**Background**
Travelling photographers and small film crews want one aircraft that does the work of three lenses and still goes into a shoulder bag. The product is a foldable quadcopter with three cameras: 24, 70 and 166 mm equivalents. The camera modules are already chosen. They weigh 24, 8 and 9 g, and the largest sizes among them are 27 by 22 mm across and 28 mm long.

**Goals**
- Fly 0.7 h in still air on one charge, at an average of 107 W from 15.4 V.
- Each rotor can pull 5 N, for wind and quick stops.
- Take-off mass at most 1.1 kg.
- Folded, with the propellers off, it fits a bag pocket of 260 by 120 by 125 mm.
- It opens and folds by hand without tools, and cannot fold in flight.
- All three pictures stay level while the aircraft banks 40 degrees. The cameras look from straight down to 40 degrees up, and heading jerks of 4 degrees are taken out.
- It sees obstacles all round, above and below, and can land in poor light. At dusk the pilot can tell nose from tail.
- Parked on flat ground with the cameras looking ahead, they clear it by 15 mm.

**Constraints**
- 150,000 a year. Parts and assembly should cost no more than 600 US dollars, battery included.
- The battery comes out by hand. It holds less than 100 Wh, so that it may fly as cabin baggage, and its enclosure is rated UL 94 V-0.
- It takes a USB-C plug (charging at 20 V) and a microSD card, 11 by 15 by 1 mm, both kept covered in flight.
- It is used outdoors in dry weather, from -10 to 40 °C.
- Satellite positioning and the radio link must work in every flying attitude.

**Design reasoning**

**Forty-two minutes sets the rotors, and the rotors set the fold**

107 W for 0.7 h is 75 Wh. At 15.4 V that means four lithium polymer cells of 3.85 V in series. At 5 Ah they hold 77 Wh, under the cabin limit, and weigh 4 x 72 = 288 g. I budget 958 g for the whole aircraft, so each rotor carries 2.35 N in hover.

Big, slow propellers are the only cheap way to keep to 107 W. At 238 mm diameter the ideal hover power is about 44 W for all four. At 180 mm it would be 44 x 238/180 = 58 W. The other losses don't shrink, so the draw becomes about 121 W and the flight 38 minutes. I take 238 mm.

The rotors then stand 321 mm apart in front, 259 behind and 245 between rows, which leaves about 7 mm between the discs on each side. Fixed arms can't go in the bag. Four arms folding flat at one level fail too: the front arm reaches 149 mm from its hinge to the far edge of its pod and the rear one 140. End to end that is 289 mm against 260.

So the arms pass each other at two heights. The front arm swings 111 degrees rearward along the flank, about an axis leaning 13 degrees. The rear arm turns 163 degrees about a horizontal axis and passes underneath, so its motor ends upside down below the shoulder. The folded height runs from the front shaft ends at about z 83 to the rear ones at about -28.

**Arms that snap open and stay open**

A separate lock on each arm is one more thing to forget. Instead, each hinge is a cartridge: a pin, two greased face cams and a spring in a steel barrel. The cams still stand on their ramps at both stops, so the spring always presses the arm home.

In front, 99 N acts at a mean radius of 2.93 mm on 44 degree ramps. With 7 degrees of friction angle it holds 99 x 2.93 x tan 51 = 0.36 N m, or 0.28 if vibration shakes the friction out, against about 0.2 from rotor torque, thrust and drag. Behind, thrust pushes the arm onto its stop, and the spring only has to beat the arm's weight, about 0.07 N m. A little over 0.2 does that.

The rear stop's worst case is touching down on one foot. 9.4 N at 122 mm plus the spring makes 1.36 N m, or 172 N on a lug at 7.9 mm radius. Over 6.4 mm² that is 27 MPa, which glass-filled nylon carries. That is the weight at rest: a landing's jolt, here and in the tube, must be worked out before release.

Carbon tubes would be stiffer arms, but every motor pod would then be a separate bonded fitting, and the cost aim rules that out. Moulded PA6-GF30 takes tube and motor pod in one shot. Where the rear tube leaves its root's spigot, the same touchdown gives 9.4 N x 101 mm / 250 mm³, about 4 MPa. Nylon also lets the antennas sit inside the rear arms and front legs.

Seven wires cross each hinge. In front they go round the barrel at their longest with the arm open, so folding never pulls them. Behind, they leave the seat under the axis and lie in a wave with 12 mm of slack between two silicone grommets.

**Motors and propellers**

Full thrust needs 0.04 x 5/2.35 = 0.085 N m. A direct-drive outrunner of 900 rpm/V gives 0.0106 N m per ampere, so 8 A just reaches it, and hover takes 3.8 A. Gears would add noise and wear for nothing. The base is die-cast with both bearings in one bore. Blades fold on pins, and the hub twists into a sprung bayonet. The lugs are 2.8 mm wide with 8.8 reach for one hand and 4 wide with 7.8 for the other, so a wrong propeller won't enter.

**One head for three cameras**

Three separate steadied mounts would triple motors and wiring. I put all three modules in one cast housing on three axes: pan, roll, tilt. Direct-drive motors have no gear play to show in a 166 mm picture. Tilt gives 0.006 N m for long periods. A head of about 80 g that is 7 mm out of balance takes 0.0055, so its true mass and balance have to be worked out first. Pan and roll share one larger motor of 0.0125 N m, which saves a part number. Their hollow shafts are 6 mm outside with a 3.6 mm liner, so up to three cables of 1.3, 1.2 and 1.2 mm pass with room to twist.

The gimbal hangs on four hollow silicone dampers. I estimate 30 Hz against the rotors' 83, still to be tested. At 30 Hz it sags 0.3 mm, and two sleeves catch the plate at 1.5 mm.

**A hull round the pack**

The pack slides in from the tail on rails and meets blade contacts at its front. Loading it from above would cost me the deck over it, which carries the blower, the inertial unit and the port board. Two sprung side latches hold it. The case is PC V0, welded.

The frame is one PA6-GF30 moulding with 1.4 mm walls; holes that slant to every mould direction are drilled in a jig. The hull's covers are PC-ABS. At 150,000 a year, moulds and dies pay for themselves.

Heat goes down. The motor bridges give 12 W and the processor 5 W, through thermal pads into a finned belly casting of aluminium A380. Magnesium would take a third off the castings' weight, but A380 conducts heat better. A blower moves air inside the hull.

Fisheye cameras sit at the four corners of nose and tail, with two more cameras looking up and two down, beside a height sensor and two lamps. Each arm carries a red and green lamp, with front and rear switched apart. A soft tethered flap covers the USB-C socket and the card.

**Putting it together, and taking it apart**

Motors, lamps and feet go onto the arms first, and the arms onto the frame. Then come deck and tail cap, the gimbal, the satellite board, nose cap and top cover. The belly stays open until last: the leads hang through the floor and are soldered or plugged in there before the heat sink and the chin cover close it. The battery and the propellers follow. The main bought parts are motors, bearings, cameras, cells, blower, sensor modules and screws. The hull's screwed boards and covers, and the feet, come off for service. A rear arm is glued and welded, so it is replaced whole by undoing one screw and its wires.

**Check against the brief**

- Flight time: 77/107 = 0.72 h, but only with the pack run flat and no reserve. To be tested. The controller lands the aircraft by itself before the cells run flat: 0.7 h takes 75 Wh and leaves 2, about a minute for the landing. It starts at that mark, and sooner when the way down takes longer. Any larger reserve comes off the flight, since larger cells don't fit the case and their weight would take the draw above 107 W.
- 5 N a rotor: the motor's peak torque just reaches it, with nothing to spare. To be tested. If it falls short, motor and bridges must grow.
- Mass: met at 958 g. A sum by pieces comes nearer 980 g, also inside, but ideal hover then takes 44 x (980/958)^1.5 = 45.5 W. The draw becomes at least 108.5 W and leaves at most 1 Wh for the landing, so 22 g must come off, first from the gimbal's castings.
- Folded, propellers off: met, about 228 by 108 by 110 mm.
- By hand, no folding in flight: met by the torques above. The springs work near the usual limit for their wire, so their life is to be tested.
- Camera motion: the ranges are met, steadiness in the air is to be tested. Roll reaches 50 degrees each way, tilt -140 to 50, and pan is steered 5 each way. The pan stops allow 23, and beyond about 15 of pan with 20 of roll the yoke can touch the nose, so in flight the controller never steers past its 5.
- Obstacles, poor light, nose from tail: provided for, to be tested.
- Ground clearance: met at about 19 mm looking ahead. Tilted 45 degrees down it is about 15.
- Battery: met for 77 Wh and removal by hand. V-0 isn't shown yet: it holds only down to a tested thickness, so the resins' makers must prove it for the case's 1.2 mm and the latches' 0.9. The case and end cap are V-0 polycarbonate, and the blade socket in the case's front is bought to the same rating. Acetal latch buttons and a plain PC-ABS power key would miss it, so both are moulded in a V-0 nylon, which slides on the cap's PC and doesn't fuse to it when the cap is welded on; the latches' wear is to be tested. The pack's power key is also the only stop on the aircraft. With the rear discs only 259 - 238 = 21 mm apart, a hand reaching for it can be cut, so the pilot's remote stops all four rotors too, when two buttons on opposite sides of it are held together for a second. One slip of a finger in flight can't do that.
- USB-C, card and cover: provided for. The USB-C socket stands on the port board and the card's socket hangs under it, both behind the flap. A plug's grip of 12.4 by 6.5 mm enters the opening of 16 by 8. The fit of plug and card is to be tested, and so is charging, laid out for 20 V and 3 A.
- -10 to 40 °C: to be tested, with cell capacity in the cold the first worry. At -10 °C the cells lose far more than the 2 Wh to spare, so 0.7 h is missed unless the pack starts warm. Whether that will do is a question to the buyer, still open.
- Positioning and radio: to be tested.
- Cost: not costed. Moulded arms, the shared gimbal motor and common hinge parts serve it. Parts and assembly must be priced against the 600 dollars before release.

The landing and the stop are the controller's work and have no shape in the model that follows. Neither has been tried yet, and both hold up its release, since they guard against a fall and cut fingers.

design.py (build123d, millimetres) builds the pieces and their assembly, and ends with product, the parts list, where each made piece names the folder of its shop programs. Part 1 of 4:

FILE: design.py
"""Folding triple-camera quadcopter. Pieces are drawn in aircraft axes (X forward, Y left, Z up from the belly) or in the axes of their joint."""

import math
from functools import cache

from build123d import *


CUT, CLIP = Mode.SUBTRACT, Mode.INTERSECT
NYLON, BLEND, ALLOY = "PA6-GF30", "PC-ABS", "aluminium A380"
WALL = 1.4  # moulded shells
CAST_WALL = 1.3
GATE_POCKET, GATE_LIP = 0.4, 0.4  # an inlay's gate is sunk so deep in its edge, behind a lip that hides it
COVE = 0.6  # radius in the inside corners of the deck and the battery's case
PRESS, BOND, LEAD_IN = 0.01, 0.03, 0.3  # interference of the rotors' bearings, play of the gimbal's bonded ones, chamfer of their seats
PILOT, CLEAR, WELL, BOSS = 1.25, 1.9, 3.4, 3.8  # holes and boss for the 1.6 thread-forming screws

# Hull
SEAM, BELLY_SEAM = 57, 10.8  # heights of the joints with the top cover and the belly
NOSE_X, STEP_X, BAY_X, TAIL_CAP_X, LATCH_X, TAIL_X = 124, 84, 75, -11, -44.5, -56
# x, half width at the seam, foot of the rim, half width and height of the flank's top, half width at the floor
FLANK = [(TAIL_X, 25.6, 55.3, 23.6, 50.5, 23), (-44, 28, 55.3, 25.9, 50.5, 24.9), (-16, 30, 55.3, 26.6, 50.5, 25.8),
         (42, 38, 55.3, 27.2, 50.5, 26.5), (55, 39.3, 55.3, 27.2, 50.5, 26.5), (STEP_X + 1, 40, 55.3, 27.2, 50.5, 26.5)]
CHEEK = [(STEP_X, 40, 32, 26.8, 23, 26.5), (93, 39.8, 43, 27.3, 25, 26.5), (108, 39, 51, 28, 36, 26.5), (NOSE_X, 37.7, 55, 29, 47.5, 26.5)]
BAY_EDGE = [(STEP_X, 9), (87.5, 16, 6), (88.5, 23.5, 8), (112, 41, 20), (NOSE_X + 1, 49.5)]  # side view of the gimbal bay
# x, half width at the seam, shoulder (y, z, radius), edge of the roof (y, z), crown
ROOF = [(TAIL_CAP_X, 30.7, 28.5, 64, 4, 20.8, 70.8, 71.5), (25, 35.7, 32, 64.5, 5, 21.8, 73.6, 74.4), (56, 39.3, 35, 66.5, 5, 22, 75.6, 76.5),
        (76, 39.8, 37, 73, 5, 21.5, 76.2, 77), (104, 39.2, 37, 73, 7, 21, 75, 75.8), (NOSE_X, 37.7, 36.8, 71.8, 9, 20, 72.7, 73.3)]
# x, half width at the seam, half width and height of the bottom
BELLY = [(-53, 20.5, 18, 6.5), (-49, 23.3, 19.5, 2.6), (-43, 24.9, 20.8, 0), (-16, 25.8, 21, 0), (42, 26.5, 20.4, 0), (56, 26.5, 19.6, 0),
         (66, 26.5, 17.5, 0), (77, 26.5, 15.5, 2.2), (STEP_X, 26.5, 15, 4.5)]
SINK_FRONT = [(61, 18.5), (45, 27.5)]  # seam between heat sink and chin cover
SINK_FLOOR, FIN_PITCH, FIN_GAP, FIN_DEPTH, RIM_H = 3.1, 3.05, 1.7, 1.7, 0.45
SINK_DRAFT, SINK_PARTING = 2, 2.4  # of its grooves, pockets and windows; the height where the dies meet in the windows
POSTS = [(22.5, 23.3), (-29.5, 23.2)]  # heat sink screws below, deck screws above
SINK_SCREWS, SINK_SEAT = [(x, y - 0.5) for x, y in POSTS], 8
CHIN_SCREW, COVER_SCREWS = (66, 19.8), [(27.5, 32), (103.5, 31)]
CHIN_EDGE = [(STEP_X + 6, 27), (STEP_X, 25.3), (78.2, 24.4), (77, 15)]
DOWN_EYES, LAMP_X, LAMP_Y, WINDOW_X, PAD = [29, -16], 49, 6, -35, (-27.5, 17.5)
NOSE_R, FRONT_EYE, TAIL_R, REAR_EYE, UP_EYE = 10, (130.5, 26.8, 61), 8, (-43.8, 22.8, 63.8), (-29, 19)
FRONT_EYE_FLAT, REAR_EYE_FLAT, TAIL_TOP = 7, 6, 71
BOARD_Z, DRIVE_SCREWS, MAIN_SCREWS = 7.4, [(40, 15), (69, 14)], [(31, 13), (-39, 13)]
FRONT_PADS, REAR_PADS, PAD_PITCH = (54.2, 19.7), (48.5, 19.7), 1.7  # each arm's first wire on the drive board
LAMP_LANDS = [(3, 0), (4, -1.5), (4, 0)]  # its lamp's red, plus and green: pitches along, and offset in y
BOARD_HOLE, LINK_X, LINK_Y = 1.8, (39.5, 31.5), (-5.5, -8, 7.8)  # plus, minus and signal wires between drive board and main board
BRIDGE_Y, BRIDGE_PAD, PAD_T, PAD_SQUEEZE = 12, (51.3, 13.8, 15, 6), 1.2, 0.3  # the thermal pad under each side's two motor bridges: middle, length, width
# sockets on the boards; on the main board: x, side, and x of the cable's way up the flank
MAIN_PLUGS = {"port": (-15.6, 1, -4.5), "inertial unit": (-1.1, 1, -1.1), "satellite": (10.4, 1, 10.4), "blower": (19.4, 1, 14),
              "camera": (-15.2, -1, -4.6), "tilt": (-4.6, -1, -1.5), "roll": (6, -1, 6), "pan": (16.6, -1, 14)}
PLUG_Y, COAX_X, SENSOR_PLUGS, LAMP_PLUG = 14.2, (25.6, -27.5), [(18.5, -1), (-4.5, 1), (-24.5, 1)], (39.3, 0)
HEAD_PLUGS = {"harness": (-10, 4.4), "wide": (0, -7), "medium": (9, 9), "long": (-9, 9)}
SATELLITE_PLUGS, PORT_PLUGS = {"main": (84, 5), "eye": (110, 14.4)}, {"main": (-39.3, 0), "eye": (-46, 11.4)}
CHARGE_LANDS = {"port": [(-45.5, 8), (-50, 8)], "main": [(6.4, 10.2), (4, 10.2)]}  # plus and minus from the USB socket to the charger
DECK_T, BAY_ROOF, CHIP_X = 1.2, 64.1, 7
NOSE_SCREW, TAIL_SCREW, PORT_SCREW, SATELLITE_SCREWS = (119, 21), (-29, 8.5), (-38.5, 11.5), [(83.5, 13.5), (117, 13.5)]
BLOWER_X, BLOWER_SCREW, PORT_Z, SATELLITE_Z, PATCH_X, IMU_X = 53, (38, 20), 60, 67, 100, 14

# Arms and hinges
FRONT_HINGE, FRONT_AZIMUTH, FRONT_DROOP, FRONT_FOLD = (74.5, 34.9, 39), 69.4, 13.1, 111
KNUCKLE_R, KNUCKLE_H, LUG_GAP, LUG_T, SHOULDER_GAP = 6.5, 7.25, 7.4, 1.7, 4.3
FRONT_EAR, FRONT_EAR_ANGLE, HINGE_COVER_SCREW = 12.5, 200, (66.5, 32.6)
FLANK_WINDOW = (34.5, 44, 55, 70)  # z and x of the way for a front arm's wires; it runs on between the lugs, to face the folded arm's own window
REAR_HINGE, REAR_AXIS, KNEE, REAR_AZIMUTH, REAR_DROOP = (-39, 31, 21.5), 66.8, 5.5, 132.6, 7.6
REAR_HANG = math.degrees(math.asin(math.sin(math.radians(REAR_DROOP)) / math.sin(math.radians(REAR_AZIMUTH - REAR_AXIS))))  # seen along the hinge
REAR_FOLD, ROOT_LUG, ROOT_LUG_HALF = 180 - 2 * REAR_HANG, 180 - REAR_HANG, 16
DRUM_R, DRUM_H, SEAT_DEPTH, REAR_EAR = 10.5, 13.2, 6.5, 7.4
ROOT_SEAM, SEAM_SKEW, SPIGOT_END = 15, 37, 34
WIRE_SLOT, SLOT_LIP, SLOT_END = (7.6, 5.6, 3), 1.2, -26  # under the rear axis, halfway through the fold: distance, length, width; radius of its forward lip; angle of its rear end
GROMMET_NECK, GROMMET_GRIP, GROMMET_SEAT, GROMMET_X = 4.6, 1, 4.2, 32.5  # a hinge grommet's neck, across and deep; where its flange bears in the seat and along the root
ROOT_WEDGE = [(2.4, 5.2, -8.6), (3.8, 0.4, -8.6), (6.8, 0.9, -8.2), (11.3, 5.2, -7.4), (6, 5.8, -7), (4.1, 5, -9.8), (5.4, 1.8, -9.8)]  # the boss under a rear arm's root
SEAT_SCREW, HOOD_SCREW, HOOD_Y, ROOT_SCREW = (6, -7), (-26.8, 31), 11, 5
# x along the arm, half width, half height, chamfer, wall
FRONT_ARM = [(0, 6.4, 7.1, 1.4, 1.1), (7, 6.4, 7.1, 1.5, 1.2), (26, 6.4, 6.95, 2.7, 1.38), (127.5, 5.85, 5.2, 2.3, 1.75)]
REAR_ARM = [(8, 7.4, 8.85, 3.1, 1.3), (118, 6.5, 5.2, 2.4, 1.4)]
POD_D, POD_H, POD_PLATE, POD_BORE = 25.2, 10.4, 1.6, 21.4
# reach, height of the motor seat, its tilt about x and y, lean of the leg, place (x, z) of the lamp in the leg or cap
FRONT_POD, REAR_POD = (136.2, 7.2, -4, -9, 15, 7, -3.4), (127.6, 6.5, 7, -5.5, 0, 7.8, -5.4)
# depth under the rim, middle (x, y), half length, half width, twist
LEG = [(0, 0, 0, 12.55, 12.55, 0), (2.5, 0.3, 0.1, 11.8, 11, 0), (6.5, 0.8, 0.3, 10.1, 7.5, 0), (13, 0.3, 0.6, 8.8, 5.9, 0), (37, -2.9, 1.6, 4.6, 3.9, 0)]
POD_CAP = [(0, 0, 0, 12.55, 12.55, 45), (2.2, 0.8, 0.1, 11.5, 11.3, 45), (4.6, 3.3, 0.4, 9, 7.9, 45), (7, 5.3, 0.6, 7, 4.6, 45), (10.8, 5.8, 0.8, 6, 3.3, 45)]
AERIAL, LEG_SEAT = (-2.3, 1.4, -33.5), -3.6
CLIP_X, CLIP_Y, CLIP_Z, CLIP_BARB, SPIGOT_D = -5.2, 7, 6.6, 0.45, 20.3  # the edge that a pod cap's clip hooks over
LEG_SCREW, LENS, LENS_SLANT = (-6.2, -5.6), (7.6, 4.2, 3.9), 14

# Hinge cartridge
BARREL_D, BARREL_BORE, BARREL_L, TANG, TANG_L, SPRING_SEAT, HINGE_PIN_D = 9.4, 7.8, 16.3, 4.6, 2.5, 13.1, 2.5
BARREL_SEAT, TANG_SLOT, KEYWAY_L, KNUCKLE_FLOOR = BARREL_D + 0.15, TANG + 0.04, 4.2, TANG_L - 0.1
REAR_BORE, REAR_PLAY, BARREL_BOSS, ROOT_SCREW_SEAT = 9.5, 0.05, (3.8, 7.7), 8.8  # the boss that a rear arm is screwed to: width, reach
CAM_D, CAM_LIFT, CAM_T, CAM_BASE, EAR_T = 7.6, 0.8, 1.8, 0.3, 1.2
CAM_RAMP = {3: 16, 2: 22}  # degrees of turn on a ramp, by the count of lobes: three in front, two behind
# The cartridges are packed with PTFE grease, and the ramps rise at 44 degrees in front and 35 behind.
HINGE_SPRING_D, FRONT_WIRE, REAR_WIRE = 7.5, 1.5, 1.3

# Rotor motor and propeller
BELL_D, BELL_BORE, BELL_Z, BELL_ROOF, BELL_TOP = 25.4, 23.6, 3.5, 15.6, 17.8
MOTOR_SCREW_R, MOTOR_TUBE, STATOR_Z, STATOR = 7.5, 14.2, 5.8, (20.8, 10.4, 8)
LOCK_SCREW_R, HUB_Z, HUB_T, ROOT_T, PIN_R, BLADE_PIN_D = 8, 22.7, 1.4, 2.2, 9, 3
# Bayonet. The lugs differ in width and reach by hand (1 turns anticlockwise), so that neither propeller enters the other's lock.
LUGS, LUG_Z, LUG_ANGLE, LOCK_TWIST = {1: (2.8, 8.8), -1: (4, 7.8)}, (18.6, 19.8), 38, 55
LOCK_TOP, LOCK_SEAT, NOTCH, HUB_PUSH = 21, 18.8, 0.5, 0.7
BELL_BOSS, SPRING_GRIP, LOCK_SPRING, SHAFT_END, HUB_SPIGOT = (6, 19.3), (6.7, 18.6), (7.8, 0.6), 26.5, 4.7  # (diameter, top), (diameter, top), (outside, wire)
BLADE_Z, BLADE_LEAN, WASHER_GAP = HUB_Z + HUB_T + ROOT_T / 2, 1.1, 0.55  # the seats lean, so that folded blades pass over each other
# distance from the pivot, leading and trailing edge, pitch angle, thickness, rise
BLADE = [(2, 3.2, -3.2, 0, 1.9, 0), (6, 3.6, -3.6, 2, 1.9, 0), (13, 7.4, -8, 16, 1.9, 0.2), (21.5, 11.2, -12.4, 20, 1.8, 0.5), (36, 9.8, -11.6, 18, 1.65, 0.7),
         (56, 8, -9.7, 15, 1.45, 0.9), (78, 6.1, -7.7, 13, 1.2, 1), (103, 4.2, -5.8, 12, 1, 1), (110, 2.9, -5, 12, 0.95, 1)]
TIP_X, TIP_RUBBER = 106, "TPU"  # it fuses to the nylon of a blade, whose end is too thin for a key
SOFT_TIP = [(102.8, 8), (102.8, 0.6), (105.8, -1.4), (105.8, -8), (112, -8), (112, 8)]
BLADE_SWING = (121, 123)  # back and forward from the open blade
# angle of the hub, and how far one blade is folded back and the other forward
ROTOR_POSE = {"front left": (38, 99, 95), "front right": (351, 116.5, 77), "rear left": (239, 89.5, 99), "rear right": (89, 91, 97.5)}

# Gimbal
PAN_X, PAN_Z, ROLL_X, TILT_X, TILT_Y, HEAD_Z = 108, 50, 90.3, 130, 25.4, 14.5
PAN_RANGE, ROLL_RANGE, TILT_RANGE = 23, 50, (-140, 50)  # between the stop lugs
PAN_LUG, ROLL_LIPS, TILT_LUG, TILT_REBATE = 5, (8, 14.5), 8, 1.9  # half angle, from y to y, half angle, depth under the can's face
CAN_L, CAN_TUBE, HUB_GAP, HUB_L = 8.6, 6.4, 0.65, 3.6
BIG_SHAFT, SMALL_SHAFT, SHAFT_STEP, SHAFT_PRESS = (6, 4), (4, 2.1), 0.5, 0.02  # outside and bore; the thinner, knurled end and its interference
HARNESS_WAY, HARNESS_X = (-2.1, 2.1, PAN_Z - 12, PAN_Z - 5.2), 77.6  # slot through the pan link, and the way down behind it
BIG_CAN, SMALL_CAN = (26.8, 24.1), (21.2, 18.3)  # outside, bore
DAMPERS, DAMPER_L, PLATE_T, PAN_EAR = [(89, 21), (126, 11.5)], 4.5, 1, 15.5
DAMPER_WALL, CATCH, CATCH_D, CATCH_DROP = 0.6, (106, 18.8), 3.6, 1.5  # the sleeves that catch the damper plate if the dampers stretch that far
YOKE = [(91.3, 17.2), (111.5, 34), (123.5, 34), (123.5, 28.2), (112.5, 28.2), (97.8, 15.2)]
YOKE_H, YOKE_LID = 8.2, 1.4
HUB_END = ROLL_X + HUB_GAP + HUB_L
YOKE_WAY = [(93.2, 5), (93.2, 16.4), (112, 32.4), (123, 32.4), (123, 29.8), (112, 29.8), (96.4, 16), (96.4, 0)]  # harness channel
# x from the tilt axis, then (y, z) of the top corner, shoulder, waist, hip and bottom corner
HEAD = [(-10.5, 18.4, 25, 23.3, 16.4, 23.4, 0, 22.8, -13, 15.3, -25), (1, 18.1, 24.7, 23, 16.3, 23.1, 0, 22.3, -13, 14.8, -24.7),
        (11, 17.8, 24.3, 22.7, 16.1, 21.6, 0, 19.6, -12.7, 14.4, -24), (19.5, 17.5, 23.4, 22.4, 15.9, 16.9, 0.5, 15.7, -12, 14, -21.5)]
HEAD_BACK = [(-21.5, 11.5, 12.5, 16.5, 8, 17, 0, 16.4, -8, 11.5, -13), (-17, 15.3, 20, 21, 13, 21.4, 0, 20.7, -11, 14, -20.5),
             (-11.8, 18.3, 24.9, 23.2, 16.3, 23.3, 0, 22.7, -13, 15.2, -24.9), HEAD[0]]
BEZEL_T, BULKHEAD, WIDE_EYE, TELE_EYE = 3.3, 14.5, -9.5, (10, 13)
HEAD_SCREW, CAMERA_SCREW, CAMERA_BOARD_X, TAP_DEPTH, TAP_RUN_OUT, GLASS_T, GLASS_INSET = (19.4, -8), 12, -14.5, 4, 1, 0.6, 0.7

# Battery
PACK_HALF, PACK_Z, PACK_FRONT, PACK_REAR, PACK_WALL = 20.9, (13, 54.6), 66, -57, 1.2
PACK_MID = sum(PACK_Z) / 2
ROOF_RAIL, RAIL_RAMP, RAIL_PLAY = (-43, 58, 16.5, 17.7), 6, 0.2  # x and y of the rails under the deck, length of their ramps, play over the pack
CELL, CELL_X, PACK_BOARD_X, KEY_BOARD_X, KEY_Z, KEY_Y = (98, 37, 8.9), -43, 58.5, -51.2, 31.5, -13.5
SWITCH_H, KEY_GAP, KEY_TRAVEL, KEY_PLUG_Y = 2.1, 0.2, 0.45, 7.3
LATCH_Z, LATCH_TRAVEL, PLUG_Z, TAB_Y, TAB, FOAM = 47.5, 2, 19.5, 14, (6, 0.4), (90, 34, 2.4)
LATCH_CATCH, PACK_LEAD_IN = [(-41, 24.2), (-41.2, 25.9)], (4, 2, 1.6)  # the hook's undercut face; length of the nose's chamfers, and their depth at the sides and at top and bottom
CATCH_PLAY = 0.5  # behind the hook with the pack pushed home, so that its undercut tip passes the catch
PACK_BEVEL, BEVEL_WALL = (22.9, 30), 0.9  # the rear corners clear the folded front pods: half width at the rear face, angle; the latch's wall there
LATCH_SEAT = 24  # floor of the spring's pocket
BUFFER = (34, 8, 3)


def tan(degrees):
    return math.tan(math.radians(degrees))


def polar(radius, degrees):
    return radius * math.cos(math.radians(degrees)), radius * math.sin(math.radians(degrees))


def outline(corners, plane=Plane.XY):
    """A closed wire through corners (u, v) or (u, v, radius)."""
    points, turns, edges = [Vector(*c[:2]) for c in corners], [], []
    for k, (p, corner) in enumerate(zip(points, corners)):
        back, on = (points[k - 1] - p).normalized(), (points[(k + 1) % len(points)] - p).normalized()
        half, r = math.radians(back.get_angle(on)) / 2, corner[2] if len(corner) > 2 else 0
        turns.append([p + back * (r / math.tan(half)), p + (back + on).normalized() * (r / math.sin(half) - r), p + on * (r / math.tan(half))] if r else [p])
    for turn, following in zip(turns, turns[1:] + turns[:1]):
        edges += [Edge.make_three_point_arc(*turn)] if len(turn) > 1 else []
        edges.append(Edge.make_line(turn[-1], following[0]))
    return plane * Wire(edges)


def inward(corners):
    """The inward normal of each side."""
    points = [Vector(*c[:2]) for c in corners]
    sides = list(zip(points, points[1:] + points[:1]))
    turn = math.copysign(1, sum(a.cross(b).Z for a, b in sides))
    return [Vector(0, 0, turn).cross((b - a).normalized()) for a, b in sides]


def inset(corners, by):
    """The same outline with its sides moved in by one amount, or by one for each side."""
    normals, by, moved = inward(corners), by if isinstance(by, list) else [by] * len(corners), []
    for k, corner in enumerate(corners):
        m, n = normals[k - 1], normals[k]
        cross = m.cross(n).Z
        if abs(cross) < 0.15:
            shift = (m + n) * ((by[k - 1] + by[k]) / 2 / (1 + m.dot(n)))
        else:
            shift = Vector(by[k - 1] * n.Y - by[k] * m.Y, by[k] * m.X - by[k - 1] * n.X) / cross
        convex = n.dot(Vector(*corners[k - 1][:2]) - Vector(*corner[:2])) > 0
        radius = [max(r - by[k] * (1 if convex else -1), 0.25) for r in corner[2:] if r]
        moved.append((corner[0] + shift.X, corner[1] + shift.Y, *radius))
    return moved


def about_x(half):
    """A plan outline from its left half."""
    return [*half, *((u, -v, *r) for u, v, *r in half[::-1] if v)]


def about_z(half):
    """A cross-section from its left half."""
    return [*half, *((-u, v, *r) for u, v, *r in half[::-1] if u)]


def oblong(x0, x1, y0, y1, r=0):
    return [(x0, y0, r), (x1, y0, r), (x1, y1, r), (x0, y1, r)]


def prism(corners, z0, z1, draft=0.0, plane=Plane.XY):
    """The outline at z0, drawn to z1 and leaning in by the draft."""
    if not draft:
        return Solid.extrude(Face(outline(corners, plane.offset(z0))), plane.z_dir * (z1 - z0))
    return Solid.make_loft([outline(corners, plane.offset(z0)), outline(inset(corners, abs(z1 - z0) * tan(draft)), plane.offset(z1))], True)


def block(x0, x1, y0, y1, z0, z1, draft=0.0, r=0, plane=Plane.XY):
    return prism(oblong(x0, x1, y0, y1, r), z0, z1, draft, plane)


def peg(d, z0, z1, at=(0, 0), draft=0.0, plane=Plane.XY):
    """A cylinder of diameter d at z0, drawn to z1 and leaning in by the draft."""
    base, length = Plane(plane.from_local_coords((*tuple(at)[:2], z0)), plane.x_dir, plane.z_dir * (z1 - z0)), abs(z1 - z0)
    return Solid.make_cone(d / 2, d / 2 - length * tan(draft), length, base) if draft else Solid.make_cylinder(d / 2, length, base)


def spun(profile, plane=Plane.XY):
    """A profile (r, z) or (r, z, radius) turned about the plane's z."""
    return plane * Solid.revolve(Face(outline(profile, Plane.XZ)), 360, Axis.Z)


def chamfered_bore(d, z0, z1, *mouths, plane=Plane.XY):
    """A bore from z0 to z1, with a lead-in at each end that is listed."""
    r = d / 2
    low = [(r + LEAD_IN + 0.1, z0 - 0.1), (r, z0 + LEAD_IN)] if z0 in mouths else [(r, z0 - 1)]
    high = [(r, z1 - LEAD_IN), (r + LEAD_IN + 0.1, z1 + 0.1)] if z1 in mouths else [(r, z1 + 1)]
    return spun([(0, low[0][1]), *low, *high, (0, high[-1][1])], plane)


def sector(r0, r1, a0, a1, z0, z1, plane=Plane.XY):
    return plane * Solid.revolve(Face(outline(oblong(r0, r1, z0, z1), Plane.XZ)), a1 - a0, Axis.Z).rotate(Axis.Z, a0)


def above(plane, z=0.0):
    """All that lies above a plane."""
    return block(-300, 300, -300, 300, z, z + 300, plane=plane)


def pebble(centres, r):
    """The convex body round balls of one radius: flat facets with blended edges."""
    return ConvexPolyhedron(centres, mode=Mode.PRIVATE).solid().offset_3d(None, r, kind=Kind.ARC)


def pair(points):
    return [(p[0], side * p[1], *p[2:]) for p in points for side in (1, -1)]


def both(*shapes):
    return [s for shape in shapes for s in (shape, shape.mirror(Plane.XZ))]


def eased(rows, count):
    """Rows at even steps on curves that pass through the given rows without overshooting them."""
    steps = [b[0] - a[0] for a, b in zip(rows, rows[1:])]
    rates = [[(v - u) / h for u, v in zip(a, b)] for a, b, h in zip(rows, rows[1:], steps)]
    slopes = [rates[0], *([2 * p * q / (p + q) if p * q > 0 else 0 for p, q in zip(a, b)] for a, b in zip(rates, rates[1:])), rates[-1]]
    out = []
    for i in range(count):
        x = rows[0][0] + i * sum(steps) / (count - 1)
        k = max(j for j in range(len(steps)) if rows[j][0] <= x)
        t, h = (x - rows[k][0]) / steps[k], steps[k]
        out.append([(1 + 2 * t) * (1 - t) ** 2 * a + t * (1 - t) ** 2 * h * p + t * t * (3 - 2 * t) * b + t * t * (t - 1) * h * q
                    for a, b, p, q in zip(rows[k], rows[k + 1], slopes[k], slopes[k + 1])])
    return out


def skin(sections, wall=0.0, ends=(0, 0), smooth=False):
    """A body along X through sections (x, corners), or the room inside a wall; ends moves the first and the last section along X."""
    wires = []
    for k, (x, corners) in enumerate(sections):
        if wall:
            near = [s for s in sections[max(k - 1, 0):k + 2] if s[0] != x]
            middle = lambda c, i: (Vector(*c[i][:2]) + Vector(*c[(i + 1) % len(c)][:2])) / 2
            slopes = [sum(abs(n.dot(middle(c, i) - middle(corners, i)) / (u - x)) for u, c in near) / len(near) for i, n in enumerate(inward(corners))]
            corners = inset(corners, [wall * math.hypot(1, s) for s in slopes])
        wires.append(outline(corners, Plane.YZ.offset(x + (ends[0] if k == 0 else ends[1] if k == len(sections) - 1 else 0))))
    return Solid.make_loft(wires, not smooth)


def slanted(azimuth, droop, side=1):
    x, y = polar(math.cos(math.radians(droop)), azimuth)
    return Vector(x, side * y, -math.sin(math.radians(droop)))


def front_hinge(side=1):
    """x along the open front arm, z the hinge axis."""
    x, y, z = FRONT_HINGE
    return Plane((x, side * y, z), slanted(FRONT_AZIMUTH, FRONT_DROOP, side), slanted(FRONT_AZIMUTH, FRONT_DROOP - 90, side))


def rear_hinge(side=1):
    """x aft along the hinge face, z the hinge axis."""
    x, y, z = REAR_HINGE
    return Plane((x, side * y, z), slanted(REAR_AXIS + 90, 0, side), slanted(REAR_AXIS, 0, side))


def rear_knee(side=1):
    """x along the open rear arm, z square to it and to the hinge axis."""
    hinge, along = rear_hinge(side), slanted(REAR_AZIMUTH, REAR_DROOP, side)
    return Plane(hinge.origin + hinge.z_dir * KNEE, along, hinge.z_dir.cross(along) * side)


def motor_seat(pod, side=1):
    return Plane(Pos(pod[0], 0, pod[1]) * Rot(side * pod[2], pod[3], 0))


def pod_rim(pod):
    return motor_seat(pod).offset(-POD_H)


def foot_axes(pod, side=1):
    """z up the leg or pod cap, from the middle of the pod's rim."""
    return Plane(motor_seat(pod, side).location * Pos(0, 0, -POD_H) * Rot(0, pod[4], 0))


def eye_plane(centre, flat, azimuth, side=1):
    """The flat on a corner of the hull that a fisheye camera sits on."""
    rise = 1 if azimuth > 90 else 0  # draft on the tail cap
    look = slanted(azimuth, -rise, side)
    return Plane(Vector(centre[0], side * centre[1], centre[2]) + look * flat, slanted(azimuth, -rise - 90, side), look)


SIDE_VIEW = Plane((0, 0, 0), (1, 0, 0), (0, -1, 0))  # (x, z), drawn toward -Y
ACROSS = Plane((0, 0, 0), (0, 0, 1), (0, 1, 0))  # (z, x), drawn toward +Y


# ---------------------------------------------------------------- hull

def flank_section(x, rim, rim_z, top, top_z, floor):
    return x, about_z([(rim + 0.02 * (SEAM + 4 - rim_z) / 2, SEAM + 4), (rim - 0.01 * (SEAM - rim_z), rim_z, 1.6), (top, top_z, 1.6), (floor, BELLY_SEAM)])


@cache
def flanks(wall=0.0):
    return skin([flank_section(*row) for row in FLANK], wall, (-1, 1.5) if wall else (0, 0))


@cache
def cheeks(wall=0.0):
    return skin([flank_section(*row) for row in CHEEK], wall, (wall, 1) if wall else (0, 0))


@cache
def roof(wall=0.0):
    sections = [(x, about_z([(rim + 4 * (rim - y) / (z - SEAM), SEAM - 4), (y, z, r), (edge, edge_z, 4), (0, crown, 200)]))
                for x, rim, y, z, r, edge, edge_z, crown in eased(ROOF, 16)]
    return skin(sections, wall, (-1, 1) if wall else (0, 0), smooth=True)


@cache
def belly(wall=0.0):
    sections = [(x, about_z([(rim + 0.1, BELLY_SEAM + 4), (rim - 0.05, BELLY_SEAM - 1.3, 1), (y, z, 1.5)])) for x, rim, y, z in BELLY]
    return skin(sections, wall, (wall, 1) if wall else (0, 0))


def nose(wall=0.0):
    x, y, z = FRONT_EYE
    body = pebble(pair([FRONT_EYE, (x + 2, 10, z), (118, y + 1.5, z + 1.5), (118, y + 1.5, z - 1), (118, 10, z + 3)]), NOSE_R - wall)
    return body.cut(*[above(eye_plane(FRONT_EYE, FRONT_EYE_FLAT - wall, 45, side)) for side in (1, -1)])


def tail(wall=0.0):
    x, y, z = REAR_EYE
    top = TAIL_TOP - TAIL_R
    body = pebble(pair([(x, y, top), (-46.4, 10, top), (-5, 21, top), (x - 0.3, y + 0.3, 50), (-46.9, 10, 50), (-5, 24.3, 50)]), TAIL_R - wall)
    return body.cut(*[above(eye_plane(REAR_EYE, REAR_EYE_FLAT - wall, 135, side)) for side in (1, -1)])


def bay_opening():
    return prism([*BAY_EDGE, (NOSE_X + 1, 0), (STEP_X, 0)], -45, 45, plane=SIDE_VIEW)


def layer(plane, z0, z1):
    return block(-60, 60, -60, 60, z0, z1, plane=plane)


LOWER_LUG = [(STEP_X + 0.5, 26.3), (STEP_X + 0.5, 38.5), (78, 41.9, 5), (68, 41, 6), (54, 28), (54, 26.3)]
UPPER_LUG = [(STEP_X + 0.5, 26.2), (STEP_X + 0.5, 39.5), (79.5, 43.2, 3), (70.5, 43.2, 3), (64.6, 39.3), (64.6, 26.2)]
HINGE_WINDOW = (66.4, STEP_X)  # the cartridge goes in from above between these
HOOD_LEDGE = [(-30, 25.5), (-30, 33.3, 1), (-26, 34, 1.5), (-18, 25.5)]
HOOD_Z = REAR_HINGE[2] + HOOD_Y


def front_ear():
    return polar(FRONT_EAR, FRONT_EAR_ANGLE)


def frame_holes():
    """Holes that are drilled in a jig, all but the hood screws' at a slant to every part of the mould: (mouth, direction, diameter, depth)."""
    holes = []
    for side in (1, -1):
        front, rear, (u, v) = front_hinge(side), rear_hinge(side), front_ear()
        holes += [(front.from_local_coords((0, 0, LUG_GAP + LUG_T)), -front.z_dir, BARREL_D + 0.1, LUG_T + 0.5),
                  (front.from_local_coords((0, 0, -LUG_GAP)), -front.z_dir, HINGE_PIN_D + 0.1, 2.4),
                  (front.from_local_coords((u, side * v, LUG_GAP + LUG_T)), -front.z_dir, PILOT, 5),
                  (Vector(HOOD_SCREW[0], side * HOOD_SCREW[1], HOOD_Z - WALL), Vector(0, 0, 1), CLEAR, 2)]
        holes += [(rear.from_local_coords((x, side * SEAT_SCREW[1], seat_gap(x) + 0.5)), -rear.z_dir, PILOT, 6) for x in (SEAT_SCREW[0], -SEAT_SCREW[0])]
    return holes


def seat_gap(x):
    """Depth of the flank under the rear hinge face."""
    return -6.3 - 0.465 * x


def seat_floor(x):
    """Depth of a screw's well in the rear seat."""
    return -4.05 - 0.425 * x


@cache
def frame_moulding():
    hinge, top = front_hinge(), LUG_GAP + LUG_T
    with BuildPart() as frame:
        add(flanks())
        split(bisect_by=Plane.YZ.offset(STEP_X), keep=Keep.BOTTOM)
        add(cheeks())
        add([flanks(WALL), cheeks(WALL) & above(Plane((STEP_X + WALL + 0.02, 0, SEAM), z_dir=(1, 0, tan(0.6))))], mode=CUT)
        add([above(Plane.XY, SEAM), bay_opening(), block(BAY_X + WALL, 90, -25.3, 25.3, 14, 5, 1.5)], mode=CUT)
        # front hinge: two lugs, each with a shoulder that stops the open arm next to its top or bottom wall
        add(both(block(HINGE_WINDOW[0] + 0.2, STEP_X + 0.02, 21, 45, 44, 60, -0.8) & above(hinge, top - 0.5)), mode=CUT)
        swept = [block(-60, 60, -FRONT_ARM[0][1] - 0.02, 60, -LUG_GAP, LUG_GAP, plane=hinge), block(-60, 2, -KNUCKLE_R - 0.22, 0, -LUG_GAP, LUG_GAP, plane=hinge)]
        add(both((prism(LOWER_LUG, 20, 45) & layer(hinge, -top, -SHOULDER_GAP)).cut(*swept), (prism(UPPER_LUG, 35, 60) & layer(hinge, SHOULDER_GAP, top)).cut(*swept),
                 prism([(26.3, 45), (39.2, 43), (39.2, 56), (26.3, 51.3)], 64, 68, plane=Plane.YZ) & above(hinge, top - 0.5)
                 & prism([(64.8, 20), (HINGE_WINDOW[0], 20), (HINGE_WINDOW[0], 45), (65.1, 45)], 60, 40, -0.6),
                 peg(BOSS, 25.2, 32.5, HINGE_COVER_SCREW, -1) - above(hinge, -LUG_GAP - 0.3),
                 peg(6, 27.7, 31, hinge.from_local_coords((0, 0, -top)), -3) - above(hinge, -LUG_GAP - 0.3)))
        x, y, z = hinge.from_local_coords((0, 0, -LUG_GAP - 0.3))  # the recess for the cartridge's clip runs out sideways
        add(both(block(x - 2.7, x + 2.7, y - 2.7, 48, z - 6, z + 3, r=2.6) & layer(hinge, -LUG_GAP - 0.55, -LUG_GAP + 0.1), peg(PILOT, 25, 29.6, HINGE_COVER_SCREW)), mode=CUT)
        # rear wall of the gimbal bay, with the air inlet
        add(prism([(BAY_X - 0.3, BELLY_SEAM), (BAY_X + WALL + 0.3, BELLY_SEAM), (BAY_X + WALL - 0.15, 47), (BAY_X + 0.15, 47)], -25.9, 25.9, plane=SIDE_VIEW))
        add([block(BAY_X - 1, BAY_X + 3, y - 1.5, y + 1.5, 30, 48, -1) for y in range(-15, 16, 6)], mode=CUT)
        add(both(block(72.8, 77.6, 21.9, 26.75, 11.5, 53, 0.6) - above(hinge, top)))
        # posts that guide the battery and carry the deck and the heat sink; rails under the battery
        for (x, y), lower in zip(POSTS, SINK_SCREWS):
            post = [(x - 3.2, 27), (x - 3.2, 23), (x - 1, 21), (x + 2.2, 21), (x + 2.2, 27)]  # ramped toward the tail
            add(both(prism(post, 11.6, SEAM - DECK_T, 0.6) & flanks(0.7), peg(BOSS, BELLY_SEAM + 0.5, SINK_SEAT + CAST_WALL, lower, 1)))
            add(both(peg(PILOT, SEAM, SEAM - 7, (x, y)), peg(PILOT, SINK_SEAT, SINK_SEAT + 6, lower)), mode=CUT)
        add(both(prism([(TAIL_X + 0.5, 11.5), (58, 11.5), (58, PACK_Z[0] - 0.05), (TAIL_X + 5.5, PACK_Z[0] - 0.05), (TAIL_X + 0.5, 12.1)], -13, -14.4, plane=SIDE_VIEW)))
        for at, z in [*((at, BOARD_Z + 1) for at in DRIVE_SCREWS + MAIN_SCREWS), (CHIN_SCREW, 5.2)]:
            add(both(peg(BOSS + 0.2, BELLY_SEAM + 0.5, z, at, 1)))
            add(both(peg(PILOT, z - 1, 13.5 if z > 6 else 11, at)), mode=CUT)
        # wells for the top cover's screws
        for at, foot, z in zip(COVER_SCREWS, (50, 33), (SEAM, BAY_ROOF)):
            add(both(peg(5.6, z, foot, at, -0.7) - (above(Plane.XY, 0) - above(Plane.XY, SEAM - 1) - (flanks(0.7) if at[0] < STEP_X else cheeks(0.7))) - bay_opening()))
            add(both(peg(WELL, z - 1.3, 30, at, -0.6), peg(CLEAR, z - 2, z + 1, at)), mode=CUT)
        add(both(prism(HOOD_LEDGE, HOOD_Z - WALL, HOOD_Z), *[block(x - 2.4, x + 2.4, 21.4, y, 11.5, 17.3, 1) for x, y in ((-36.2, 24.4), (-49.3, 23.3))]))
        add([block(60, 72.3, -11.5, 11.5, 10, 14), block(TAIL_X - 1, LATCH_X, -35, 35, 39.6, 60)], mode=CUT)  # battery plug, battery latches
        add(both(block(-45.2, -33, 17, 21.3, 10, 12.6), block(-45.2, -39.2, 21, 23, 10, 12.6), block(51, 62, 20, 24.9, 10, 12.6), block(-9, 17, 18.5, 24.5, 10, 12.6)), mode=CUT)  # cable ways through the floor
        add(both(peg(4.5, 10, 12.6, TAIL_SCREW)), mode=CUT)  # for the driver
        add(both(*side_windows()), mode=CUT)
    return frame.part


def side_windows():
    """Openings in the flank: front arm wires, air outlets, latch catch, rear hinge."""
    z = REAR_HINGE[2]
    hinge = [(12.3, -45), (12.3, -39), (14.9, -39), (17.5, -35.6), (17.5, -34.4), (z + 5, -34.4), (z + 9.6, -39), (z + 9.6, -45), (z + 5, -49.6), (17.5, -49.6), (17.5, -45)]
    (x0, y0), (x1, y1) = LATCH_CATCH
    catch = [*((x0 - CATCH_PLAY + (y - y0) * (x1 - x0) / (y1 - y0), y) for y in (28, 23.5)), (-37.4, 23.5), (-37.4, 28)]
    return [block(*FLANK_WINDOW, 24.5, 28, r=1.5, plane=ACROSS), prism(catch, LATCH_Z - 2.3, LATCH_Z + 2.3), prism(hinge, 22.3, 27, plane=ACROSS),
            *[block(v, v + 4.2, x, x + 4.6, 23.8, 28, r=0.8, plane=ACROSS) for v in (14.5, 20) for x in (-9, -15.5)], block(51.3, 53.3, -11, -4, 24, 32, r=0.8, plane=ACROSS)]


def make_frame():
    return drilled(frame_moulding(), frame_holes())


def hinge_skirt(wall=0.0):
    """The top cover's bulge over a front hinge."""
    (x0, x1), w = HINGE_WINDOW, wall
    low = [(x0 + 0.1 + w * 1.6, 39.6 - w * 0.2), (70.6 + w * 0.4, 43.3 - w, 3), (79.4 - w * 0.4, 43.3 - w, 3), (x1 - 0.1 - w * 1.6, 39.8 - w * 0.2), (x1 - 0.1 - w * 1.6, 38.2 - w), (x0 + 0.1 + w * 1.6, 38.2 - w)]
    rows = [(44, 0), (51, 0.25), (59, 3.6)]
    return Solid.make_loft([outline([(x, y - (lean if y > 42 - w else lean * 0.12), *r) for x, y, *r in low], Plane.XY.offset(z)) for z, lean in rows], True)

def make_top_cover():
    with BuildPart() as cover:
        add(roof())
        add([roof(WALL), block(-20, 130, -50, 50, 40, SEAM)], mode=CUT)
        add(both((hinge_skirt() - hinge_skirt(1.2) - block(60, 90, 30, 38.6, 40, 60)) & above(front_hinge(), LUG_GAP + LUG_T + 0.05)))
        for at, z in zip(COVER_SCREWS, (SEAM, BAY_ROOF + DECK_T)):
            add(both(peg(BOSS, z, 76, at, -1) & roof(WALL / 2)))
            add(both(peg(PILOT, z - 1, z + 4.6, at)), mode=CUT)
        add(prism(about_x([(NOSE_X + 1, 19), (NOSE_X - 3, 16.5, 1)]), 68, 80), mode=CUT)  # air inlet
        add(both(*[prism([(x, 23.5), (x + 3.2, 23.5), (x - 5.3, 29), (x - 8.5, 29)], 60, 80) for x in (12, 18.5)]), mode=CUT)  # air outlets
    return cover.part


def eye_hole(plane, d):
    """A hole for a fisheye's barrel, drawn along X so that it leaves the mould."""
    y, z = plane.origin.Y - plane.z_dir.Y * WALL / 2, plane.origin.Z
    return Solid.extrude(Face(Wire.make_ellipse(d / 2 + 0.1, d * 0.354 + 0.65, Plane((plane.origin.X - 7.5, y, z), (0, 0, 1), (1, 0, 0)))), Vector(20, 0, 0))


NOSE_SEAM = about_x([(NOSE_X - 3, 31.5), (130, 25, 8), (137, 19.5, 6), (137.8, 0, 60)])  # the line in the nose's underside, seen from below


def make_nose_cap():
    x, y = NOSE_SCREW
    with BuildPart() as cap:
        add(nose())
        seam = prism(inset(NOSE_SEAM, -0.25), 40, SEAM).cut(prism(inset(NOSE_SEAM, 0.25), 39, SEAM + 1), nose(0.3))
        add([nose(WALL), block(100, NOSE_X, -50, 50, 40, 80), seam], mode=CUT)
        add(both(block(y - 2.4, y + 2.4, 67.03, 68.27, x - 2.6, 142, -0.7, plane=Plane.YZ) & nose(WALL / 2)))
        add(both(peg(CLEAR, 66, 69, NOSE_SCREW), eye_hole(eye_plane(FRONT_EYE, FRONT_EYE_FLAT, 45), 10)), mode=CUT)
    return cap.part


GRILLE = about_x([(TAIL_CAP_X + 1, 14.5), (-24.5, 9.5, 2)])
PORT, PORT_FACE = (8, 58.05, 66.1), -54.63  # half width, sill and lintel of the port opening; the tail's face there
TETHER, FLAP_TRAVEL = (9.5, 10.5, 64.2, 65.4), 6  # section of the flap's two tethers, and how far they let it out


def port_openings(grow=0.0):
    half, sill, lintel = PORT
    return [prism(inset(oblong(-half, half, sill, lintel, 1.5), -grow), -60, -51, plane=Plane.YZ), *both(prism(inset(oblong(*TETHER), -0.1 - grow), -60, -51, plane=Plane.YZ))]


def tail_holes():
    """For the rear fisheyes' barrels, drilled in a jig."""
    return [(eye.origin, -eye.z_dir, 9.6, 3.2) for eye in (eye_plane(REAR_EYE, REAR_EYE_FLAT, 135, side) for side in (1, -1))]


def drilled(moulding, holes):
    with BuildPart() as piece:
        add(moulding)
        add([peg(d, -0.3, depth, plane=Plane(at, z_dir=way)) for at, way, d, depth in holes], mode=CUT)
    return piece.part


def make_tail_cap():
    return drilled(tail_cap_moulding(), tail_holes())


def tail_cap_moulding():
    with BuildPart() as cap:
        add(tail())
        add([tail(WALL), block(-70, 10, -40, 40, 30, SEAM), block(TAIL_CAP_X, 10, -40, 40, 30, 80), prism(GRILLE, 60, 80)], mode=CUT)
        add(both(peg(BOSS, 60, 70.2, TAIL_SCREW, -1), *[peg(12.8, TAIL_TOP - 0.7, z, UP_EYE, 3) for z in (67.5, TAIL_TOP + 0.3)]))
        add(both(peg(PILOT, 59, 65, TAIL_SCREW), peg(8.1, 60, 80, UP_EYE), peg(10.6, TAIL_TOP - 1.2, 80, UP_EYE)), mode=CUT)
        add(port_openings(), mode=CUT)
    return cap.part


def make_port_flap():
    """A plug on two barbed tethers: it is pulled out to their barbs and bent upward."""
    (half, sill, lintel), (y0, y1, z0, z1) = PORT, TETHER
    barb = PORT_FACE + 2.4 + FLAP_TRAVEL  # the wall leans in at this height
    with BuildPart() as flap:
        add(block(-y1 - 1, y1 + 1, sill - 0.7, lintel + 0.4, PORT_FACE, PORT_FACE - 1, 10, 2, Plane.YZ))
        add(block(-half - 0.1, half + 0.1, sill - 0.1, lintel + 0.1, PORT_FACE - 0.2, -53, r=1.5, plane=Plane.YZ))
        add([block(-half + 1.1, half - 1.1, sill + 1.1, lintel - 1.1, PORT_FACE + 0.2, -52, r=0.6, plane=Plane.YZ), block(-6, 6, sill - 1, sill + 2, PORT_FACE, -52, plane=Plane.YZ)], mode=CUT)  # clear of socket and card
        add(both(prism([(PORT_FACE - 0.2, z0), (barb, z0), (barb - 0.5, z0 - 0.8), (barb + 2.6, z0 + 0.1), (barb + 2.6, z1 - 0.1), (barb, z1 + 0.8), (barb, z1), (PORT_FACE - 0.2, z1)], -y0, -y1, plane=SIDE_VIEW)))
        add(block(-5, 5, sill - 2, sill - 0.2, -55.2, -57, plane=Plane.YZ), mode=CUT)  # nail notch
    return flap.part


def roof_rail():
    """Holds the battery down on the floor's rails, in line with its plug"""
    (x0, x1, y0, y1), under, low = ROOF_RAIL, SEAM - DECK_T, PACK_Z[1] + RAIL_PLAY
    section = [(y0 - 1, SEAM), (y0 - 1, under), (y0, under, COVE), (y0 + 0.05, low), (y1 - 0.05, low), (y1, under, COVE), (y1 + 1, under), (y1 + 1, SEAM)]
    ramps = [(x0, under + 0.2), (x0 + RAIL_RAMP, low - 0.2), (x1 - RAIL_RAMP, low - 0.2), (x1, under + 0.2)]
    return prism(section, x0, x1, plane=Plane.YZ) & prism(ramps, -30, 30, plane=SIDE_VIEW)


def make_deck():
    """Roof of the battery tunnel and of the gimbal bay"""
    top = BAY_ROOF + DECK_T
    with BuildPart() as deck:
        add(prism(about_x([(BAY_X + 1, 20.5), (68, 20.5), (64, 23.5), (27, 23.5), (25.5, 26), (19.5, 26), (18, 21), (-24, 21), (-26, 25.4), (-33, 25.4), (-35, 23), (LATCH_X - 0.3, 23),
                           (LATCH_X - 0.3, 28.5), (-53.5, 20, 2), (-54.3, 10)]), SEAM - DECK_T, SEAM))
        add(prism([(BAY_X, SEAM - DECK_T), (BAY_X + 3.2, SEAM - DECK_T, COVE + DECK_T), (BAY_X + 3.55, BAY_ROOF, COVE), (BAY_X + 5, BAY_ROOF),
                   (BAY_X + 5, top), (BAY_X + 2.2, top, COVE + DECK_T), (BAY_X + 1.85, SEAM, COVE), (BAY_X, SEAM)], -20.5, 20.5, plane=SIDE_VIEW))
        add(prism(about_x([(130.5, 14, 2), (122, 23.5), (110, 26), (106.5, 34, 2), (100.5, 34, 2), (97, 26), (84, 26), (BAY_X + 4.5, 20.5)]), BAY_ROOF, top))
        add(both(block(BAY_X + 5, 123, 5.5, 6.7, top - 0.2, SATELLITE_Z - 0.3)))
        add([block(-23, -2, y - 0.65, y + 0.65, SEAM - 0.2, 67.5, 0.8) for y in (-6.6, -3.3, 0, 3.3, 6.6)])  # vanes of the air outlet
        add(both(block(-9, 33, 15.5, 16.8, SEAM - 0.2, 65, 0.8)))  # duct
        add(prism(about_x([(IMU_X + 15, 0), (IMU_X + 9.9, 10.4), (IMU_X - 8, 10.4), (IMU_X - 8, 9.2), (IMU_X + 9.2, 9.2), (IMU_X + 13.6, 0)]), SEAM - 0.2, 65, 0.8))  # keeps the jet off the barometer
        floors = [face for face in deck.faces().filter_by(Plane.XY) if round(face.center().Z, 1) in (SEAM, round(top, 1))]
        fillet([edge for face in floors for root in face.inner_wires() for edge in root.edges()], COVE)
        add(both(roof_rail()))
        for at, foot, z in [(BLOWER_SCREW, SEAM, 60.5), (PORT_SCREW, SEAM, PORT_Z), (NOSE_SCREW, top, 67), *((at, top, SATELLITE_Z) for at in SATELLITE_SCREWS)]:
            add(both(peg(BOSS, z, foot - (0.2 if foot == SEAM else 2.6), at, -1)))
            add(both(peg(PILOT, z + 1, z - 6, at)), mode=CUT)
        add(both(peg(5.8, 60, SEAM - 0.2, TAIL_SCREW, -2), peg(BOSS, top + 3.4, top - 0.2, CATCH, -1)))
        add(both(peg(PILOT, BAY_ROOF - 1, top + 4, CATCH)), mode=CUT)
        add(both(peg(WELL, 58.7, 55, TAIL_SCREW, -2), *[peg(CLEAR, 55, 70, at) for at in (TAIL_SCREW, COVER_SCREWS[1], *POSTS)], *[peg(3.6, 63, 66, at) for at in DAMPERS]), mode=CUT)
        add(block(88, 114, -4, 4, 63, 66, r=2), mode=CUT)  # air
    return deck.part


def sink_side():
    return prism(about_x([*SINK_FRONT, (45, 40), (-70, 40)]), -5, BELLY_SEAM)


def stadium(x, y, long, wide):
    """A slot across the aircraft."""
    return oblong(x - wide / 2, x + wide / 2, y - long / 2, y + long / 2, wide / 2 - 0.02)


def fin_gaps():
    """Each gap between fins as (y, from x, to x); they stop short of the sensors' rings."""
    gaps = []
    for k in range(-6, 7):
        y, stops = k * FIN_PITCH, []
        if abs(k) < 4:
            ring = math.sqrt(9.9 ** 2 - min(abs(y), 9.5) ** 2) - 0.2
            stops = [(WINDOW_X - 6.6, WINDOW_X + 6.6), *((x - ring, x + ring) for x in DOWN_EYES[::-1]), (LAMP_X - 6.8, LAMP_X + 6.8)]
        elif abs(k) == 4:
            stops = [(WINDOW_X - 5.5, WINDOW_X + 5.5), (LAMP_X - 4.5, LAMP_X + 4.5)]
        else:
            stops = [(PAD[0] - 12.2, PAD[0] + 12.2)]
        ends = [-51 if abs(k) < 6 else -41, *(x for stop in stops for x in stop), 64]
        gaps += [(y, a, b) for a, b in zip(ends[::2], ends[1::2]) if b - a > 2.2]
    return gaps


def make_heat_sink():
    with BuildPart() as sink:
        add(belly() & sink_side() & prism([(-52.4, -5), (70, -5), (70, 20), (-53.3, 20)], -40, 40, plane=SIDE_VIEW))
        add(belly(CAST_WALL) & prism([(-51.4, 7.9), (-43, SINK_FLOOR), (70, SINK_FLOOR), (70, 20), (-51.9, 20)], -40, 40, plane=SIDE_VIEW), mode=CUT)
        floor = prism([(-56, 8.9), (-43, FIN_DEPTH), (70, FIN_DEPTH), (70, 20), (-56, 20)], -40, 40, plane=SIDE_VIEW)
        grooves = [oblong(a, b, y - FIN_GAP / 2, y + FIN_GAP / 2, FIN_GAP / 2 - 0.02) for y, a, b in fin_gaps()]
        add([prism(inset(groove, -tan(SINK_DRAFT)), -1, 7, SINK_DRAFT) - floor for groove in grooves], mode=CUT)
        add(block(CHIP_X - 7, CHIP_X + 7, -7, 7, SINK_FLOOR - 0.2, BOARD_Z - 2.3, 5, 1.5))  # pedestal under the processor
        x, y, long, wide = BRIDGE_PAD
        add(both(block(x - long / 2, x + long / 2, y - wide / 2, y + wide / 2, BOARD_Z - PAD_T + PAD_SQUEEZE, SINK_FLOOR - 0.2, -3, 1)))  # and under the motor bridges
        add([spun([(7, 0.2), (7, -RIM_H), (8.4, -RIM_H, 0.4), (8.8, 0.2)], Plane((x, 0, 0))) for x in DOWN_EYES])  # rims round the cameras, the lamps and the window
        add([prism(stadium(LAMP_X, 0, 24.6, 12.6), 0.2, -RIM_H, 25), prism(stadium(WINDOW_X, 0, 24.8, 12.6), 0.2, -RIM_H, 25)])
        add(both(*[peg(5.8, SINK_SEAT + CAST_WALL, 3, at, -3) & belly(0.6) for at in SINK_SCREWS]))
        add(both(*[peg(BOSS + 0.1, SINK_SEAT + CAST_WALL, 12, at, -3) for at in SINK_SCREWS]), mode=CUT)
        add(both(*[peg(WELL + 0.1, SINK_SEAT, -1, at, -3) for at in SINK_SCREWS], *[peg(CLEAR, 6, 11, at) for at in SINK_SCREWS]), mode=CUT)
        add([spun([(0, -1), (7.4, -1), (7.1, 1.6), (0, 1.6)], Plane((x, 0, 0))) for x in DOWN_EYES], mode=CUT)
        add([prism(stadium(LAMP_X, 0, 22.2, 10.2), 1.2, -1, -SINK_DRAFT),
             *both(prism(ir_half(0), 1.4, -1, -SINK_DRAFT), block(PAD[0] - 10.6, PAD[0] + 10.6, PAD[1] - 2.6, PAD[1] + 2.6, 1.2, -1, -SINK_DRAFT, 1.6))], mode=CUT)
        for z in (1, 4):  # the windows widen both ways from the parting
            add([*[peg(10.2, SINK_PARTING, z, (x, 0), -SINK_DRAFT) for x in DOWN_EYES], prism(stadium(LAMP_X, 0, 20.6, 8.6), SINK_PARTING, z, -SINK_DRAFT),
                 *both(prism(ir_half(1.1), SINK_PARTING, z, -SINK_DRAFT))], mode=CUT)
    return sink.part


def ir_half(by):
    return [(WINDOW_X - 5.1 + by, 0.65 + by / 2, 0.3), (WINDOW_X + 5.1 - by, 0.65 + by / 2, 0.3), (WINDOW_X + 5.1 - by, 11.3 - by, 5 - by), (WINDOW_X - 5.1 + by, 11.3 - by, 5 - by)]


WINDOW_GATE, REFLECTOR_GATE = (WINDOW_X, 0.7 + GATE_POCKET, 0.2 + GATE_LIP), (LAMP_X + 5 - GATE_POCKET, 0, 0.1 + GATE_LIP)  # where each pocket's floor meets its lip


def make_infrared_window():
    with BuildPart() as window:
        add(prism(inset(ir_half(0), 0.05), 1.4, 0.2))
        x, y, z = WINDOW_GATE
        add(block(x - 1.2, x + 1.2, y - 1, y, z, 2), mode=CUT)
    return window.part


def make_lamp_reflector():
    with BuildPart() as reflector:
        add(prism(stadium(LAMP_X, 0, 22, 10), 1.2, 0.1))
        add(both(peg(8.3, 1.1, 3.6, (LAMP_X, LAMP_Y), 20)))
        x, y, z = REFLECTOR_GATE
        add([*both(peg(7.6, 0, 3.7, (LAMP_X, LAMP_Y), 24)), block(x, x + 1, y - 1.2, y + 1.2, z, 2)], mode=CUT)
    return reflector.part


def make_pad():
    with BuildPart() as pad:
        with BuildSketch(Plane.XY.offset(1.2)):
            RectangleRounded(21, 5, 1.5)
        with BuildSketch(Plane.XY.offset(-2.4)):
            RectangleRounded(15.5, 3.6, 1.2)
        loft()
    return pad.part


def make_chin_cover():
    with BuildPart() as chin:
        add(belly() & block(40, 90, -40, 40, -5, BELLY_SEAM))
        add([belly(WALL), prism(inset(about_x([*SINK_FRONT, (45, 40), (-70, 40)]), -0.1), -5, 20), prism(about_x(CHIN_EDGE), -5, 20)], mode=CUT)
        add(both(peg(5.6, 5.2, -1, CHIN_SCREW, -1) & belly(0.7)))
        add([block(73.4, 76.4, y - 0.55, y + 0.55, BELLY_SEAM - 0.1, 0, -1) & belly(0.7) for y in range(-12, 13, 4)])  # inlet vanes
        add(both(peg(WELL, 4, -1, CHIN_SCREW, -1), peg(CLEAR, 3, 6, CHIN_SCREW), peg(BOSS + 0.2, 5.2, 12, CHIN_SCREW, -1)), mode=CUT)
    return chin.part


def hinge_cover_body(wall=0.0):
    balls = [(81.3, 37, 33), (77, 39.6, 33), (68.5, 38.7, 33), (55.5, 25.5, 33), (81.3, 22, 33), (81.3, 36.5, 31), (76.6, 39.3, 29.3), (68.8, 38.2, 29.8),
             (80.5, 22, 24.6), (80.5, 28, 25), (74, 33.5, 25.6), (66, 33.5, 25.6), (58.5, 22, 26.5), (64, 22, 24.6), (55.5, 22, 33)]
    return pebble(balls, 2.4 - wall)


@cache
def make_left_hinge_cover():
    with BuildPart() as cover:
        add(hinge_cover_body())
        add(hinge_cover_body(1.2) & block(57.5, 90, 0, 50, 0, 50, -1), mode=CUT)
        add(peg(5.6, 26.2, 22, HINGE_COVER_SCREW, -1) & hinge_cover_body(0.6))
        add([above(front_hinge(), -LUG_GAP - LUG_T - 0.03), block(40, 90, 10, 26.95, 10, 40), prism([(40, 20), (57.5, 26), (54, 31), (40, 31)], 10, 40, 1)], mode=CUT)
        add([peg(BOSS + 0.3, 25.2, 30, HINGE_COVER_SCREW), peg(WELL, 24.2, 20, HINGE_COVER_SCREW), peg(CLEAR, 23, 26, HINGE_COVER_SCREW)], mode=CUT)
    return cover.part


def mirrored(piece):
    with BuildPart() as right:
        add(piece.mirror(Plane.XZ))
    return right.part


def make_right_hinge_cover():
    return mirrored(make_left_hinge_cover())


# ---------------------------------------------------------------- arms

def seat_body(wall=0.0):
    balls = [(-7, 12.3, 6.2), (8.3, 12.3, -0.4), (-21, 11.6, 2.6), (-12, 14, -3), (9.8, 15.4, -13), (7.6, -6, -1.9), (9.6, 0, -1.9), (3, -8.4, -1.9), (-7, -8.4, -1.9),
             (-13, 0, -1.9), (10.8, -8.5, -15), (11, 12, -15), (-16, -8.5, -5), (-24, 12, -3), (-11, 13.7, 4.6)]
    return pebble(balls, 2.2 - wall)


def drum_room(grow=0.0):
    """What the rear arm's root sweeps, under the hood."""
    return prism([(-30, -grow), (HOOD_Y + grow / 2, -grow), (HOOD_Y + grow / 2 + 0.2, 12), (-30, 12)], -40, 40, plane=Plane.YZ)


def flank_at_seat():
    return rear_hinge().to_local_coords(flanks().translate((0, 0.03, 0)) & block(-70, 0, 0, 40, 0, 48))


def grommet_neck(y=0.0):
    return oblong(-GROMMET_NECK / 2, GROMMET_NECK / 2, y - WIRE_SLOT[2] / 2, y + WIRE_SLOT[2] / 2, 1)


def wire_slot(y=0.0):
    _, long, wide = WIRE_SLOT
    return oblong(-long / 2, long / 2, y - wide / 2, y + wide / 2, 1.3)


def slot_lips():
    """Eases the edges that the wires lie over: the slot's forward end, and its side toward the barrel."""
    middle, long, wide = WIRE_SLOT
    end, inner = -long / 2, middle - wide / 2
    return [prism([(0, 1), (end - 2, 1), (end - 2, 0), (end, 0, SLOT_LIP), (end, -2), (0, -2)], inner, inner + wide, plane=SIDE_VIEW),
            spun([(inner - 1, 0.4), (inner + 1, -1.6), (inner + 1, 0.4)]) & sector(4, DRUM_R, -112, SLOT_END, -2, 1)]


@cache
def rear_seat(bore):
    slot_y = -WIRE_SLOT[0]
    with BuildPart() as seat:
        add(seat_body())
        add([drum_room(), seat_body(WALL) - drum_room(2.6)], mode=CUT)
        add([peg(5.4, -2, -11, (x, SEAT_SCREW[1]), 1) & seat_body(0.7) for x in (SEAT_SCREW[0], -SEAT_SCREW[0])])
        add(block(-5, 5, -10, -4.5, -1, -GROMMET_SEAT - WALL, 1) & seat_body(0.7))  # collar for the grommet
        x, y, z = rear_hinge().to_local_coords(Vector(*HOOD_SCREW, HOOD_Z))
        add(block(x - BOSS / 2, x + BOSS / 2, y + 0.5, 20, z - BOSS / 2, 12, -1) & seat_body(0.7))  # boss for the hood's screw
        add([flank_at_seat(), block(-30, 30, -20, -10.7, -30, 0), block(-30, -19.5, -20, 30, -30, 30), block(-30, -11.5, -20, HOOD_Y - 0.01, -30, 30), block(-30, 30, -20, 30, -30, -12.6)], mode=CUT)
        add([peg(12.4, -2, -SEAT_DEPTH, draft=1), block(-1.8, 1.8, 5, REAR_EAR + 1.8, -2, -SEAT_DEPTH, 1, 1)])
        add([peg(bore, 1, -8), peg(PILOT, -7, -2.15, (0, REAR_EAR)), sector(6.1, 9.2, -90, SLOT_END, -GROMMET_SEAT, 1)], mode=CUT)
        add([prism(wire_slot(slot_y), 1, -GROMMET_SEAT), prism(grommet_neck(slot_y), 1, -8), *slot_lips()], mode=CUT)
        groove = sector(4, DRUM_R, ROOT_LUG - REAR_FOLD - ROOT_LUG_HALF, ROOT_LUG + ROOT_LUG_HALF, -3, 1)
        add(groove - block(-8.3, 12, -12, 12, -4, -1.5), mode=CUT)  # stop groove; its floor is open where the flank would leave a feather edge
        for x in (SEAT_SCREW[0], -SEAT_SCREW[0]):
            add([peg(WELL, 1, seat_floor(x), (x, SEAT_SCREW[1])), peg(CLEAR, 0, -12, (x, SEAT_SCREW[1]))], mode=CUT)
        add(block(-30, -7.2, 9.3, HOOD_Y + 0.02, -20, 0.5), mode=CUT)  # for the frame's ledge
        add(rear_hinge().to_local_coords(peg(PILOT, HOOD_Z - 1, HOOD_Z + 4.1, HOOD_SCREW)), mode=CUT)
    return seat.part


def make_left_rear_seat():
    return rear_seat(REAR_BORE)


def make_right_rear_seat():
    return mirrored(make_left_rear_seat())
